**Background**

A builder of vacuum process chambers moves a lift inside the chamber from a drive outside it. A 114 mm column carries the motion in. It needs an edge-welded metal bellows with a flange at each end to enclose the column, so that no sliding seal is used. The lift stands upright. The machine guides and stops the moving flange and prevents twist.

**Goals**

- Full stroke of 180 mm, set by the lift. The machine's stops can be placed to suit the bellows.
- Closed length no more than 90 mm.
- Relaxed length, lying unloaded, of 205 to 215 mm. The machine parks its bolting faces 210 mm apart for fitting by hand.
- 10,000 full strokes under vacuum.
- The column may never rub the gas-tight wall, and the space around it must pump down without trapped pockets.
- Anything that wears can be replaced without opening a weld.

**Constraints**

- Inside: 1e-8 mbar, helium leak below 1e-9 mbar l/s. Outside: air at 1 bar. There is never overpressure inside.
- Work at 20 °C, bake-out at 80 °C.
- The drive can hold 2,000 N against air, spring force and the bellows' own weight together.
- Diameter within 200 mm; mass within 4 kg.
- Both ends bolt to the same machine face: eight M6 screws on a 152 mm circle, reaching 6 to 7.5 mm into the flange; a spigot that needs a recess 142 mm across and 6 mm deep; a 130 x 3.5 mm O-ring sealing on the recess floor. The clear bore through each flange is 125 mm.
- 200 a year.
- The maker is a vacuum-bellows shop with its own lathes and mills. Its diaphragms come in a fixed range of diameters, and its bellows may open at most 25% past their free length.

The designer's answer:

**What the air and the lift ask for**

The stroke is twice the permitted closed length, so the foil section must fold almost flat. Three loads act on it: 1 bar from outside, the bending of the foil at both ends of travel, and its own weight, as it stands upright.

Air also pulls the two ends together. That pull grows with diameter, so the drive's 2,000 N limits how large the bellows can be.

**Diaphragm size**

The inner seams must stand behind the 125 mm flange bore. I take the stock diaphragm of 127 mm inside and 157 mm outside. Its effective area is π/12 × (157² + 157 × 127 + 127²) = 15,900 mm², so 1 bar pulls with 1,590 N.

The foil is 0.2 mm 316L. In this size it is rated for 10,000 strokes of 3.2 mm a fold, at pitches from 0.75 to 3.95 mm. A precipitation-hardening foil would last longer, but it needs heat treatment after welding, and 10,000 strokes don't call for it.

Each diaphragm has ripples 0.9 mm high that nest with those of its partner, and a slight camber against the air's push. I estimate that the ripples take only about a tenth off the stress of a plain cone. A flat land 0.6 mm wide at each edge takes the weld.

**Keeping the column off the seams**

The column leaves 6.5 mm to the inner seams all round. A single long pack could bow across that gap when open.

- **A wider pack.** If air may take 1,880 N of the drive's limit, the mean diameter can grow from 142 to about 155 mm. That gives roughly 13 mm of clearance, but still nothing that stops a seam from touching.
- **A sleeve fixed to one flange.** It can be no longer than the closed bellows, so most of the open length stays unguarded.
- **A guide halfway along.** It meets the column before the seams do, and it travels with the foil.

I choose the third. The foil is split into two equal packs with a thin steel carrier between them, and the carrier holds a plastic guide ring. As the packs are equal springs in series, the carrier moves half as far as the flange.

**Finding 180 mm of stroke in a 215 mm body**

Each flange is 15.2 mm high and the carrier is 1.5 mm thick. Out of 215 mm that leaves 183 mm of free foil, or 91.5 mm a pack. At 25% past free, a pack may open to 114.4 mm; I use 114.3 mm. Closed, I allow 22.5 mm. Each pack therefore has a range of 91.8 mm, and the two together 183.6 mm.

Upright, the middle's weight takes some of this. Carrier, ring and half of each pack weigh about 7.8 N. I estimate the whole bellows at 2.45 N/mm, so one pack has 4.9 N/mm, and the lower pack stays 7.8 / 4.9 = 1.6 mm shorter than the upper. I set aside 1.8 mm for this at each end of travel, which leaves 180 mm. The bellows is drawn part-way along this stroke, with each pack at 81.5 mm.

I take 30 folds a pack; fewer would bend each one further. With 32, the lower pack would close to a pitch of 22.5 / 32 = 0.70 mm, below the rated 0.75 mm; with 30 it closes to 0.75 mm. Fully open, the upper pack reaches 114.3 / 30 = 3.81 mm, inside the rated 3.95 mm. Each fold works through 180 / 60 = 3.0 mm, inside its rated 3.2 mm.

**Flanges that give away no length**

Aluminium flanges would be lighter, but they can't be fusion-welded to steel foil. The mass limit allows 316L for them.

The tapped holes lie on 152 mm, inside the 157 mm weld, so there is vacuum behind them and they must be blind. The raised bolting ring (6 mm) and the rim (8 mm) give 14 mm of metal. The holes are tapped 10 mm deep, 8 mm of it full thread, and the drill's point ends at 12.4 mm, which leaves 1.6 mm.

The weld lip on the back is 0.6 mm wide at its tip, so that it melts together with the foil; a full rim would draw the heat away. It is 1.2 mm high, which clears the 0.9 mm ripples. More height would come straight out of the packs' free length.

The 176 mm rim stands 9.5 mm outside the foil and keeps the seams off the bench when the bellows is laid down.

**A guide that goes in last and can come out**

The guide ring is PTFE, which slides dry in vacuum. Its 115 mm bore gives the column 1 mm of play. Six reliefs in the bore, one of them cut through by a split, let gas past the column.

The ring is 124.8 mm outside, so it passes the flange bore. To enter the carrier's 122 mm bore it must close by π × 2.8 = 8.8 mm at its 9.5 mm split; then it springs open and a groove catches the carrier. With the column in place it can close only π × 1 = 3.1 mm, so it can't escape. With the column out, it is drawn inward and replaced through the bore.

**How each piece is made at 200 a year**

- **Flanges** are turned from hollow bar in two chuckings, then drilled and tapped. Bore, seal floor and bolt face share one chucking, so they run true to each other.
- **Packs** are foil rings, blanked, rippled in a male and a female die, trimmed and washed. They are laser-welded in pairs at the bore, then pair to pair at the outside.
- **The carrier** is turned from hollow bar in one chucking, parted off and ground on the parted face. Its two weld lips are 0.4 mm thick, twice the foil. The 0.7 mm groove between them takes a chill ring during welding.
- **The guide ring** is turned from PTFE tube; reliefs and split are milled. All cuts are dry.

Nothing is bought in finished. O-rings, screws and column belong to the machine.

**Order of assembly**

1. Clean all metal pieces, weld the packs and leak-test them.
2. Weld lower flange, lower pack, carrier, upper pack and upper flange in turn, under argon and without filler. An arbor and split chill rings centre each seam. The two bolt patterns are lined up before the last one.
3. Clean and dry the bellows, stroke it, test it with helium and measure its spring rate.
4. Push the guide ring down the bore, cone first, until it snaps into the carrier.

**Check against the brief**

- **Stroke 180 mm:** to be tested. It is 180.4 mm at 2.45 N/mm, with only 0.4 mm to spare. At 2.0 N/mm it falls to about 179.7 mm, and at 0.75 N/mm, the lowest estimate, to about 173 mm. The rate must be measured on a sample pack before release. Below 2.2 N/mm, 29 folds a pack, at 3.1 mm each, would add 1.5 mm of stroke; below 1.5 N/mm the diaphragm must be stiffer and rated anew.
- **Closed length:** met, 78.7 mm upright against 90 mm.
- **Relaxed length:** to be tested. It is 214.9 mm by nominal sizes, only 0.1 mm inside the limit, so weld shrinkage and foil tolerance decide it. The opening limit asks for at least 214.8 mm, and welded foil can't be relied on to hit a 0.2 mm window. The 1.5 mm from 29 folds, spent here, would widen it to 1.4 mm; if the stroke needs it too, the flanges must be lower.
- **10,000 strokes:** to be tested under vacuum. The foil yields at its welds, so life is finite. Each fold works through 3.0 mm of its rated 3.2 mm, and the lower pack closes to a pitch of 0.75 mm. The 0.75 mm is the limit itself and rests on the estimated spring rate, so the closed lower pack must be measured upright.
- **Column clear of the wall:** met at the guide, where the seams stay 6 mm away. Bowing between guide and flanges is to be tested.
- **Pump-down past the column:** met. The reliefs, 2 mm deep, and the split join both sides of the guide, and every fold opens to the bore.
- **Wear part replaceable:** met. The guide ring closes by 8.8 mm of its 9.5 mm split and leaves through the 125 mm bore.
- **Vacuum and leak rate:** to be tested on every unit. Overpressure inside would buckle the packs and is excluded.
- **Bake-out at 80 °C:** met. The guide ring grows about 2.6 mm in circumference relative to the carrier, and the split takes it.
- **Drive force:** met. Fully open, 1,590 N of air, 4.9 × 22.8 = 112 N of spring and 10 N of flange make about 1,710 N of the 2,000 N.
- **Diameter and mass:** met, 176 mm of 200 mm and about 3.4 kg of 4 kg.
- **Machine faces and bore:** met at both ends: eight M6 on 152 mm, with 8 mm of full thread for screws reaching 7.5 mm, a 142 x 6 mm recess whose floor takes the O-ring, and a 125 mm bore.
- **Opening limit of 25%:** to be tested. The upper pack opens 24.9% by nominal sizes, less than 0.1 mm inside the limit, so its measured free length and spring rate decide it. It needs the same wider window as the relaxed length.
- **Diaphragm from the shop's range:** met on diameter. Trimming the rippled foil cleanly is still to be proved.
- **200 a year:** the processes suit small batches; shop time is not costed.

design.py (build123d, millimetres) builds the pieces and their assembly, and ends with product, the parts list, where each made piece names the folder of its shop programs. Its other words: bodies: what moves as one, the first standing still; joins: how the copies of a body hold; joints: a tree, each at 0 in the pose drawn; springs: their two ends; order: each copy with the way it comes from, and how far; show: about six seconds of the product at work; hosted: borne by the machine named in part_of; part_of: the larger machine; yearly: how many are made in a year; spec: the ratings, loads, sizes and flows of such a product.

FILE: design.py
"""Edge-welded vacuum bellows DN125: two flanges, two diaphragm packs, and a guide ring in a carrier between the packs."""
from math import radians, tan

from build123d import *


STEEL = "stainless steel 316L"

# Diaphragm pack, one of two
PACK_OD, PACK_ID = 157, 127
FOLDS = 30  # the lower pack shuts to the rated least pitch, 0.75
PACK_L = 81.5
STROKE = 180  # of both packs together, 3 a fold
RESERVE = 1.8  # upright, the middle's weight keeps the lower pack about 1.6 shorter than the upper
PACK_SHUT = 22.5
PACK_OPEN = PACK_SHUT + STROKE / 2 + RESERVE
PACK_FREE = 91.5

# Diaphragms, a male and a female to each fold. This size in 316L is rated for 10,000 strokes of 3.2 a fold at 1 bar.
FOIL = 0.2
RIPPLE_H = 0.9  # the ripples of male and female nest
DISH_SHARES = (0, 0.18, 0.41, 0.64, 0.85, 1)  # at each trough and crest, cambered against the air's push
LAND = 0.6  # flat for the weld, at both edges and on the flange's lip
RIPPLE_STEP = ((PACK_OD - PACK_ID) / 2 - 2 * LAND) / (len(DISH_SHARES) - 1)
DISH = PACK_FREE / FOLDS / 2 - FOIL

# Flange. Its face is the host machine's own: no KF, ISO or CF size.
BORE = 125  # DN125
RIM_D, RIM_T = 176, 8
RING_D, RING_H = 162, 6  # raised bolt face, the metal stop for the seal
RECESS_D = 142  # centres the host's spigot; its floor is the seal face for the host's O-ring
BOLT_CIRCLE, BOLTS = 152, 8
THREAD_D, THREAD_PITCH, MOUTH_D = 6, 1, 6.4  # M6, ISO 261
TAP_DEPTH = 10  # a bottoming tap leaves 8 of full thread, for screws that go in 6 to 7.5
DRILL_DEPTH, DRILL_ANGLE = 11.5, 140  # blind, as the vacuum lies behind
LIP_H = 1.2
LIP_FLANK = 30  # the weld lip is thin, to melt with the foil
EDGE, ROOT_R = 0.3, 0.5
BACK = RING_H + RIM_T
FLANGE_H = BACK + LIP_H
LIP_ID = PACK_OD - 2 * LAND
LIP_ROOT_D = LIP_ID - 2 * LIP_H * tan(radians(LIP_FLANK))
CORE_D = THREAD_D - THREAD_PITCH
DRILL_POINT = CORE_D / 2 / tan(radians(DRILL_ANGLE / 2))

CARRIER_ID, CARRIER_T = 122, 1.5
CARRIER_LIP, CARRIER_LIP_L = 2 * FOIL, 1.2  # one weld lip for each pack
CHILL_W = CARRIER_T - 2 * CARRIER_LIP  # a groove for the chill ring that centres it in welding
CHILL_D = PACK_OD - 2 * CARRIER_LIP_L

# Guide ring
GUIDE_ID, GUIDE_H = 115, 9  # slides on the host's column
GUIDE_OD = BORE - 0.2  # passes the flange after all welding
GUIDE_CHAMFER = 1  # leads the column in from either end
RELIEFS, RELIEF_D, RELIEF_DEPTH, RELIEF_START = 6, 16, 2, 230  # let gas past the column
SPLIT = 9.5  # through the first relief: the ring closes to pass the carrier, and grows 2.6 into it at 80 C
GROOVE_W = CARRIER_T + 0.1  # its root lies against the carrier's bore
LEAD_L = 2.5  # the cone that closes the ring as it is pushed in
RELIEF_AT = (GUIDE_ID - RELIEF_D) / 2 + RELIEF_DEPTH

CARRIER_Z = FLANGE_H + PACK_L
MIDDLE = CARRIER_Z + CARRIER_T / 2
GUIDE_Z = CARRIER_Z + CARRIER_T - GROOVE_W / 2  # its shoulder rests on the carrier
HEIGHT = 2 * MIDDLE


def make_flange():
    """The bolt face lies on z = 0 and the weld lip points up."""
    with BuildPart() as flange:
        with BuildSketch(Plane.XZ) as section:
            Polygon((BORE / 2, RING_H), (RECESS_D / 2, RING_H), (RECESS_D / 2, 0), (RING_D / 2, 0), (RING_D / 2, RING_H),
                    (RIM_D / 2, RING_H), (RIM_D / 2, BACK), (PACK_OD / 2, BACK), (PACK_OD / 2, FLANGE_H),
                    (LIP_ID / 2, FLANGE_H), (LIP_ROOT_D / 2, BACK), (BORE / 2, BACK), align=None)
            corners = section.vertices().filter_by_position(Axis.Y, 0, BACK)
            roots = [v for v in corners if v.Y > 0 and BORE / 2 < v.X < RIM_D / 2]
            chamfer([v for v in corners if v not in roots], EDGE)
            fillet(roots, ROOT_R)
        revolve(axis=Axis.Z)
        with Locations(Rot(X=180)), PolarLocations(BOLT_CIRCLE / 2, BOLTS):
            CounterSinkHole(THREAD_D / 2, MOUTH_D / 2, TAP_DEPTH, 90)
            Hole(CORE_D / 2, DRILL_DEPTH)
        with Locations((0, 0, DRILL_DEPTH + DRILL_POINT / 2)), PolarLocations(BOLT_CIRCLE / 2, BOLTS):
            Cone(CORE_D / 2, 0, DRILL_POINT, mode=Mode.SUBTRACT)
    return flange.part


def make_diaphragm(dish, trim=0):
    """One foil ring, its outer land on z = 0, with trim stock at both edges. The male is dished by DISH, the female by -DISH."""
    turns = [Vector(PACK_OD / 2 - LAND - k * RIPPLE_STEP, FOIL / 2 + k % 2 * RIPPLE_H + share * dish)
             for k, share in enumerate(DISH_SHARES)]
    with BuildPart() as diaphragm:
        with BuildSketch(Plane.XZ):
            with BuildLine():
                Line((PACK_OD / 2 + trim, turns[0].Y), turns[0])
                Spline(turns, tangents=[(-1, 0), (-1, 0)], tangent_scalars=[1, 1])
                Line(turns[-1], (PACK_ID / 2 - trim, turns[-1].Y))
            trace(line_width=FOIL)
        revolve(axis=Axis.Z)
    return diaphragm.part


def make_diaphragm_pack():
    """The envelope of FOLDS pairs of diaphragms, ripples up, welded in turn at their inner and outer edges"""
    with BuildPart() as pack:
        with BuildSketch():
            Circle(PACK_OD / 2)
            Circle(PACK_ID / 2, mode=Mode.SUBTRACT)
        extrude(amount=PACK_L)
    return pack.part


def make_guide_carrier():
    with BuildPart() as carrier:
        with BuildSketch(Plane.XZ) as section:
            with Locations((CARRIER_ID / 2, 0)):
                Rectangle((PACK_OD - CARRIER_ID) / 2, CARRIER_T, align=Align.MIN)
            chamfer(section.vertices().group_by(Axis.X)[0], EDGE)
            with Locations((CHILL_D / 2, CARRIER_LIP)):
                Rectangle(CARRIER_LIP_L, CHILL_W, align=Align.MIN, mode=Mode.SUBTRACT)
        revolve(axis=Axis.Z)
    return carrier.part


def make_guide_ring():
    """A split ring. The groove's middle lies on z = 0, with the shoulder above it and the barb below."""
    flank, end = GROOVE_W / 2, GUIDE_H / 2
    with BuildPart() as ring:
        with BuildSketch(Plane.XZ) as section:
            Polygon((GUIDE_ID / 2, -end), (CARRIER_ID / 2, -end), (GUIDE_OD / 2, LEAD_L - end), (GUIDE_OD / 2, -flank),
                    (CARRIER_ID / 2, -flank), (CARRIER_ID / 2, flank), (GUIDE_OD / 2, flank), (GUIDE_OD / 2, end),
                    (GUIDE_ID / 2, end), align=None)
            chamfer(section.vertices().group_by(Axis.X)[0], GUIDE_CHAMFER)
        revolve(axis=Axis.Z)
        with PolarLocations(RELIEF_AT, RELIEFS):
            Hole(RELIEF_D / 2)
        Box(GUIDE_OD, SPLIT, GUIDE_H, align=(Align.MIN, Align.CENTER, Align.CENTER), mode=Mode.SUBTRACT)
    return ring.part


if __name__ == "__main__":
    flange, pack = make_flange(), make_diaphragm_pack()
    assembly = Compound(children=[
        Location((0, 0, 0)) * flange,  # Flange-1
        Location((0, 0, CARRIER_Z), (180, 0, 0)) * pack,  # Diaphragm pack-1
        Location((0, 0, CARRIER_Z)) * make_guide_carrier(),  # Guide carrier-1
        Location((0, 0, CARRIER_Z + CARRIER_T)) * pack,  # Diaphragm pack-2
        Location((0, 0, HEIGHT), (180, 0, 0)) * flange,  # Flange-2
        Location((0, 0, GUIDE_Z), (0, 0, RELIEF_START)) * make_guide_ring(),  # Guide ring-1
    ])

UP = [0, 0, 1]
SHUT, OPEN = PACK_SHUT - PACK_L, PACK_OPEN - PACK_L
WELDMENT = ["Flange-1", "Diaphragm pack-1", "Guide carrier-1", "Diaphragm pack-2", "Flange-2"]
product = {
    "name": "Edge-welded membrane bellows with flanges, DN125",
    "yearly": 200,
    "part_of": "lift of a vacuum process chamber",
    "pieces": {
        "Flange": {"folder": "flange", "material": STEEL, "finish": "stainless"},  # the lower bolt face is as the upper
        "Diaphragm pack": {"folder": "diaphragm_pack", "material": STEEL, "finish": "stainless"},
        "Guide carrier": {"folder": "guide_carrier", "material": STEEL, "finish": "stainless"},
        "Guide ring": {"folder": "guide_ring", "material": "PTFE", "finish": "white plastic"},
    },
    "bodies": {"fixed end": ["Flange-1", "Diaphragm pack-1"],
               "middle": ["Guide carrier-1", "Guide ring-1", "Diaphragm pack-2"],
               "moving end": ["Flange-2"]},
    "joins": [["Diaphragm pack-1", "Flange-1", "weld"],
              ["Diaphragm pack-2", "Guide carrier-1", "weld"],
              ["Guide ring-1", "Guide carrier-1", "snap"]],
    "springs": [
        {"copy": "Diaphragm pack-1", "from": ["fixed end", [0, 0, FLANGE_H]], "to": ["middle", [0, 0, CARRIER_Z]]},
        {"copy": "Diaphragm pack-2", "from": ["middle", [0, 0, CARRIER_Z + CARRIER_T]], "to": ["moving end", [0, 0, HEIGHT - FLANGE_H]]}],
    "joints": [
        {"name": "lower half", "type": "slide", "on": "fixed end", "moves": "middle",
         "at": [0, 0, MIDDLE], "axis": UP, "range": [SHUT, OPEN], "hosted": True},
        {"name": "upper half", "type": "slide", "on": "middle", "moves": "moving end",
         "at": [0, 0, HEIGHT], "axis": UP, "range": [SHUT, OPEN], "hosted": True}],
    # An arbor and split chill rings centre the weldment. It is tested with helium to 1e-9 mbar l/s before the guide ring goes in.
    "order": [{"put": WELDMENT[:1]},
              *({"put": [copy], "from": UP, "travel": 20} for copy in WELDMENT[1:]),
              {"put": ["Guide ring-1"], "from": UP, "travel": MIDDLE + GUIDE_H}],
    "show": [{"move": {"lower half": SHUT, "upper half": SHUT + RESERVE}, "seconds": 2},
             {"move": {"lower half": OPEN - RESERVE, "upper half": OPEN}, "seconds": 3},
             {"move": {"lower half": 0, "upper half": 0}, "seconds": 1}],
    "spec": {
        "size": [RIM_D, RIM_D, HEIGHT], "grams": 3400,
        "vacuum": [*WELDMENT, "Guide ring-1"], "mbar": 1e-8, "bake_c": 80, "range_c": [20, 80],
        "mates": [[copy, face] for copy in ("Flange-1", "Flange-2")
                  for face in (f"PCD {BOLT_CIRCLE}", f"M{THREAD_D}", f"O-ring seal recess {RECESS_D} x {RING_H}")]
                 + [["Guide ring-1", f"column guide bore {GUIDE_ID}"]],
        # The 1 bar of loads and flows is the air outside against vacuum inside, never pressure inside
        "loads": [{"in": "Diaphragm pack-1", "bar": 1}, {"in": "Diaphragm pack-2", "bar": 1}],
        "flows": [{"of": "vacuum", "bar": 1, "in": [0, 0, BACK], "out": [0, 0, HEIGHT - BACK], "bore": GUIDE_ID}],
    },
}
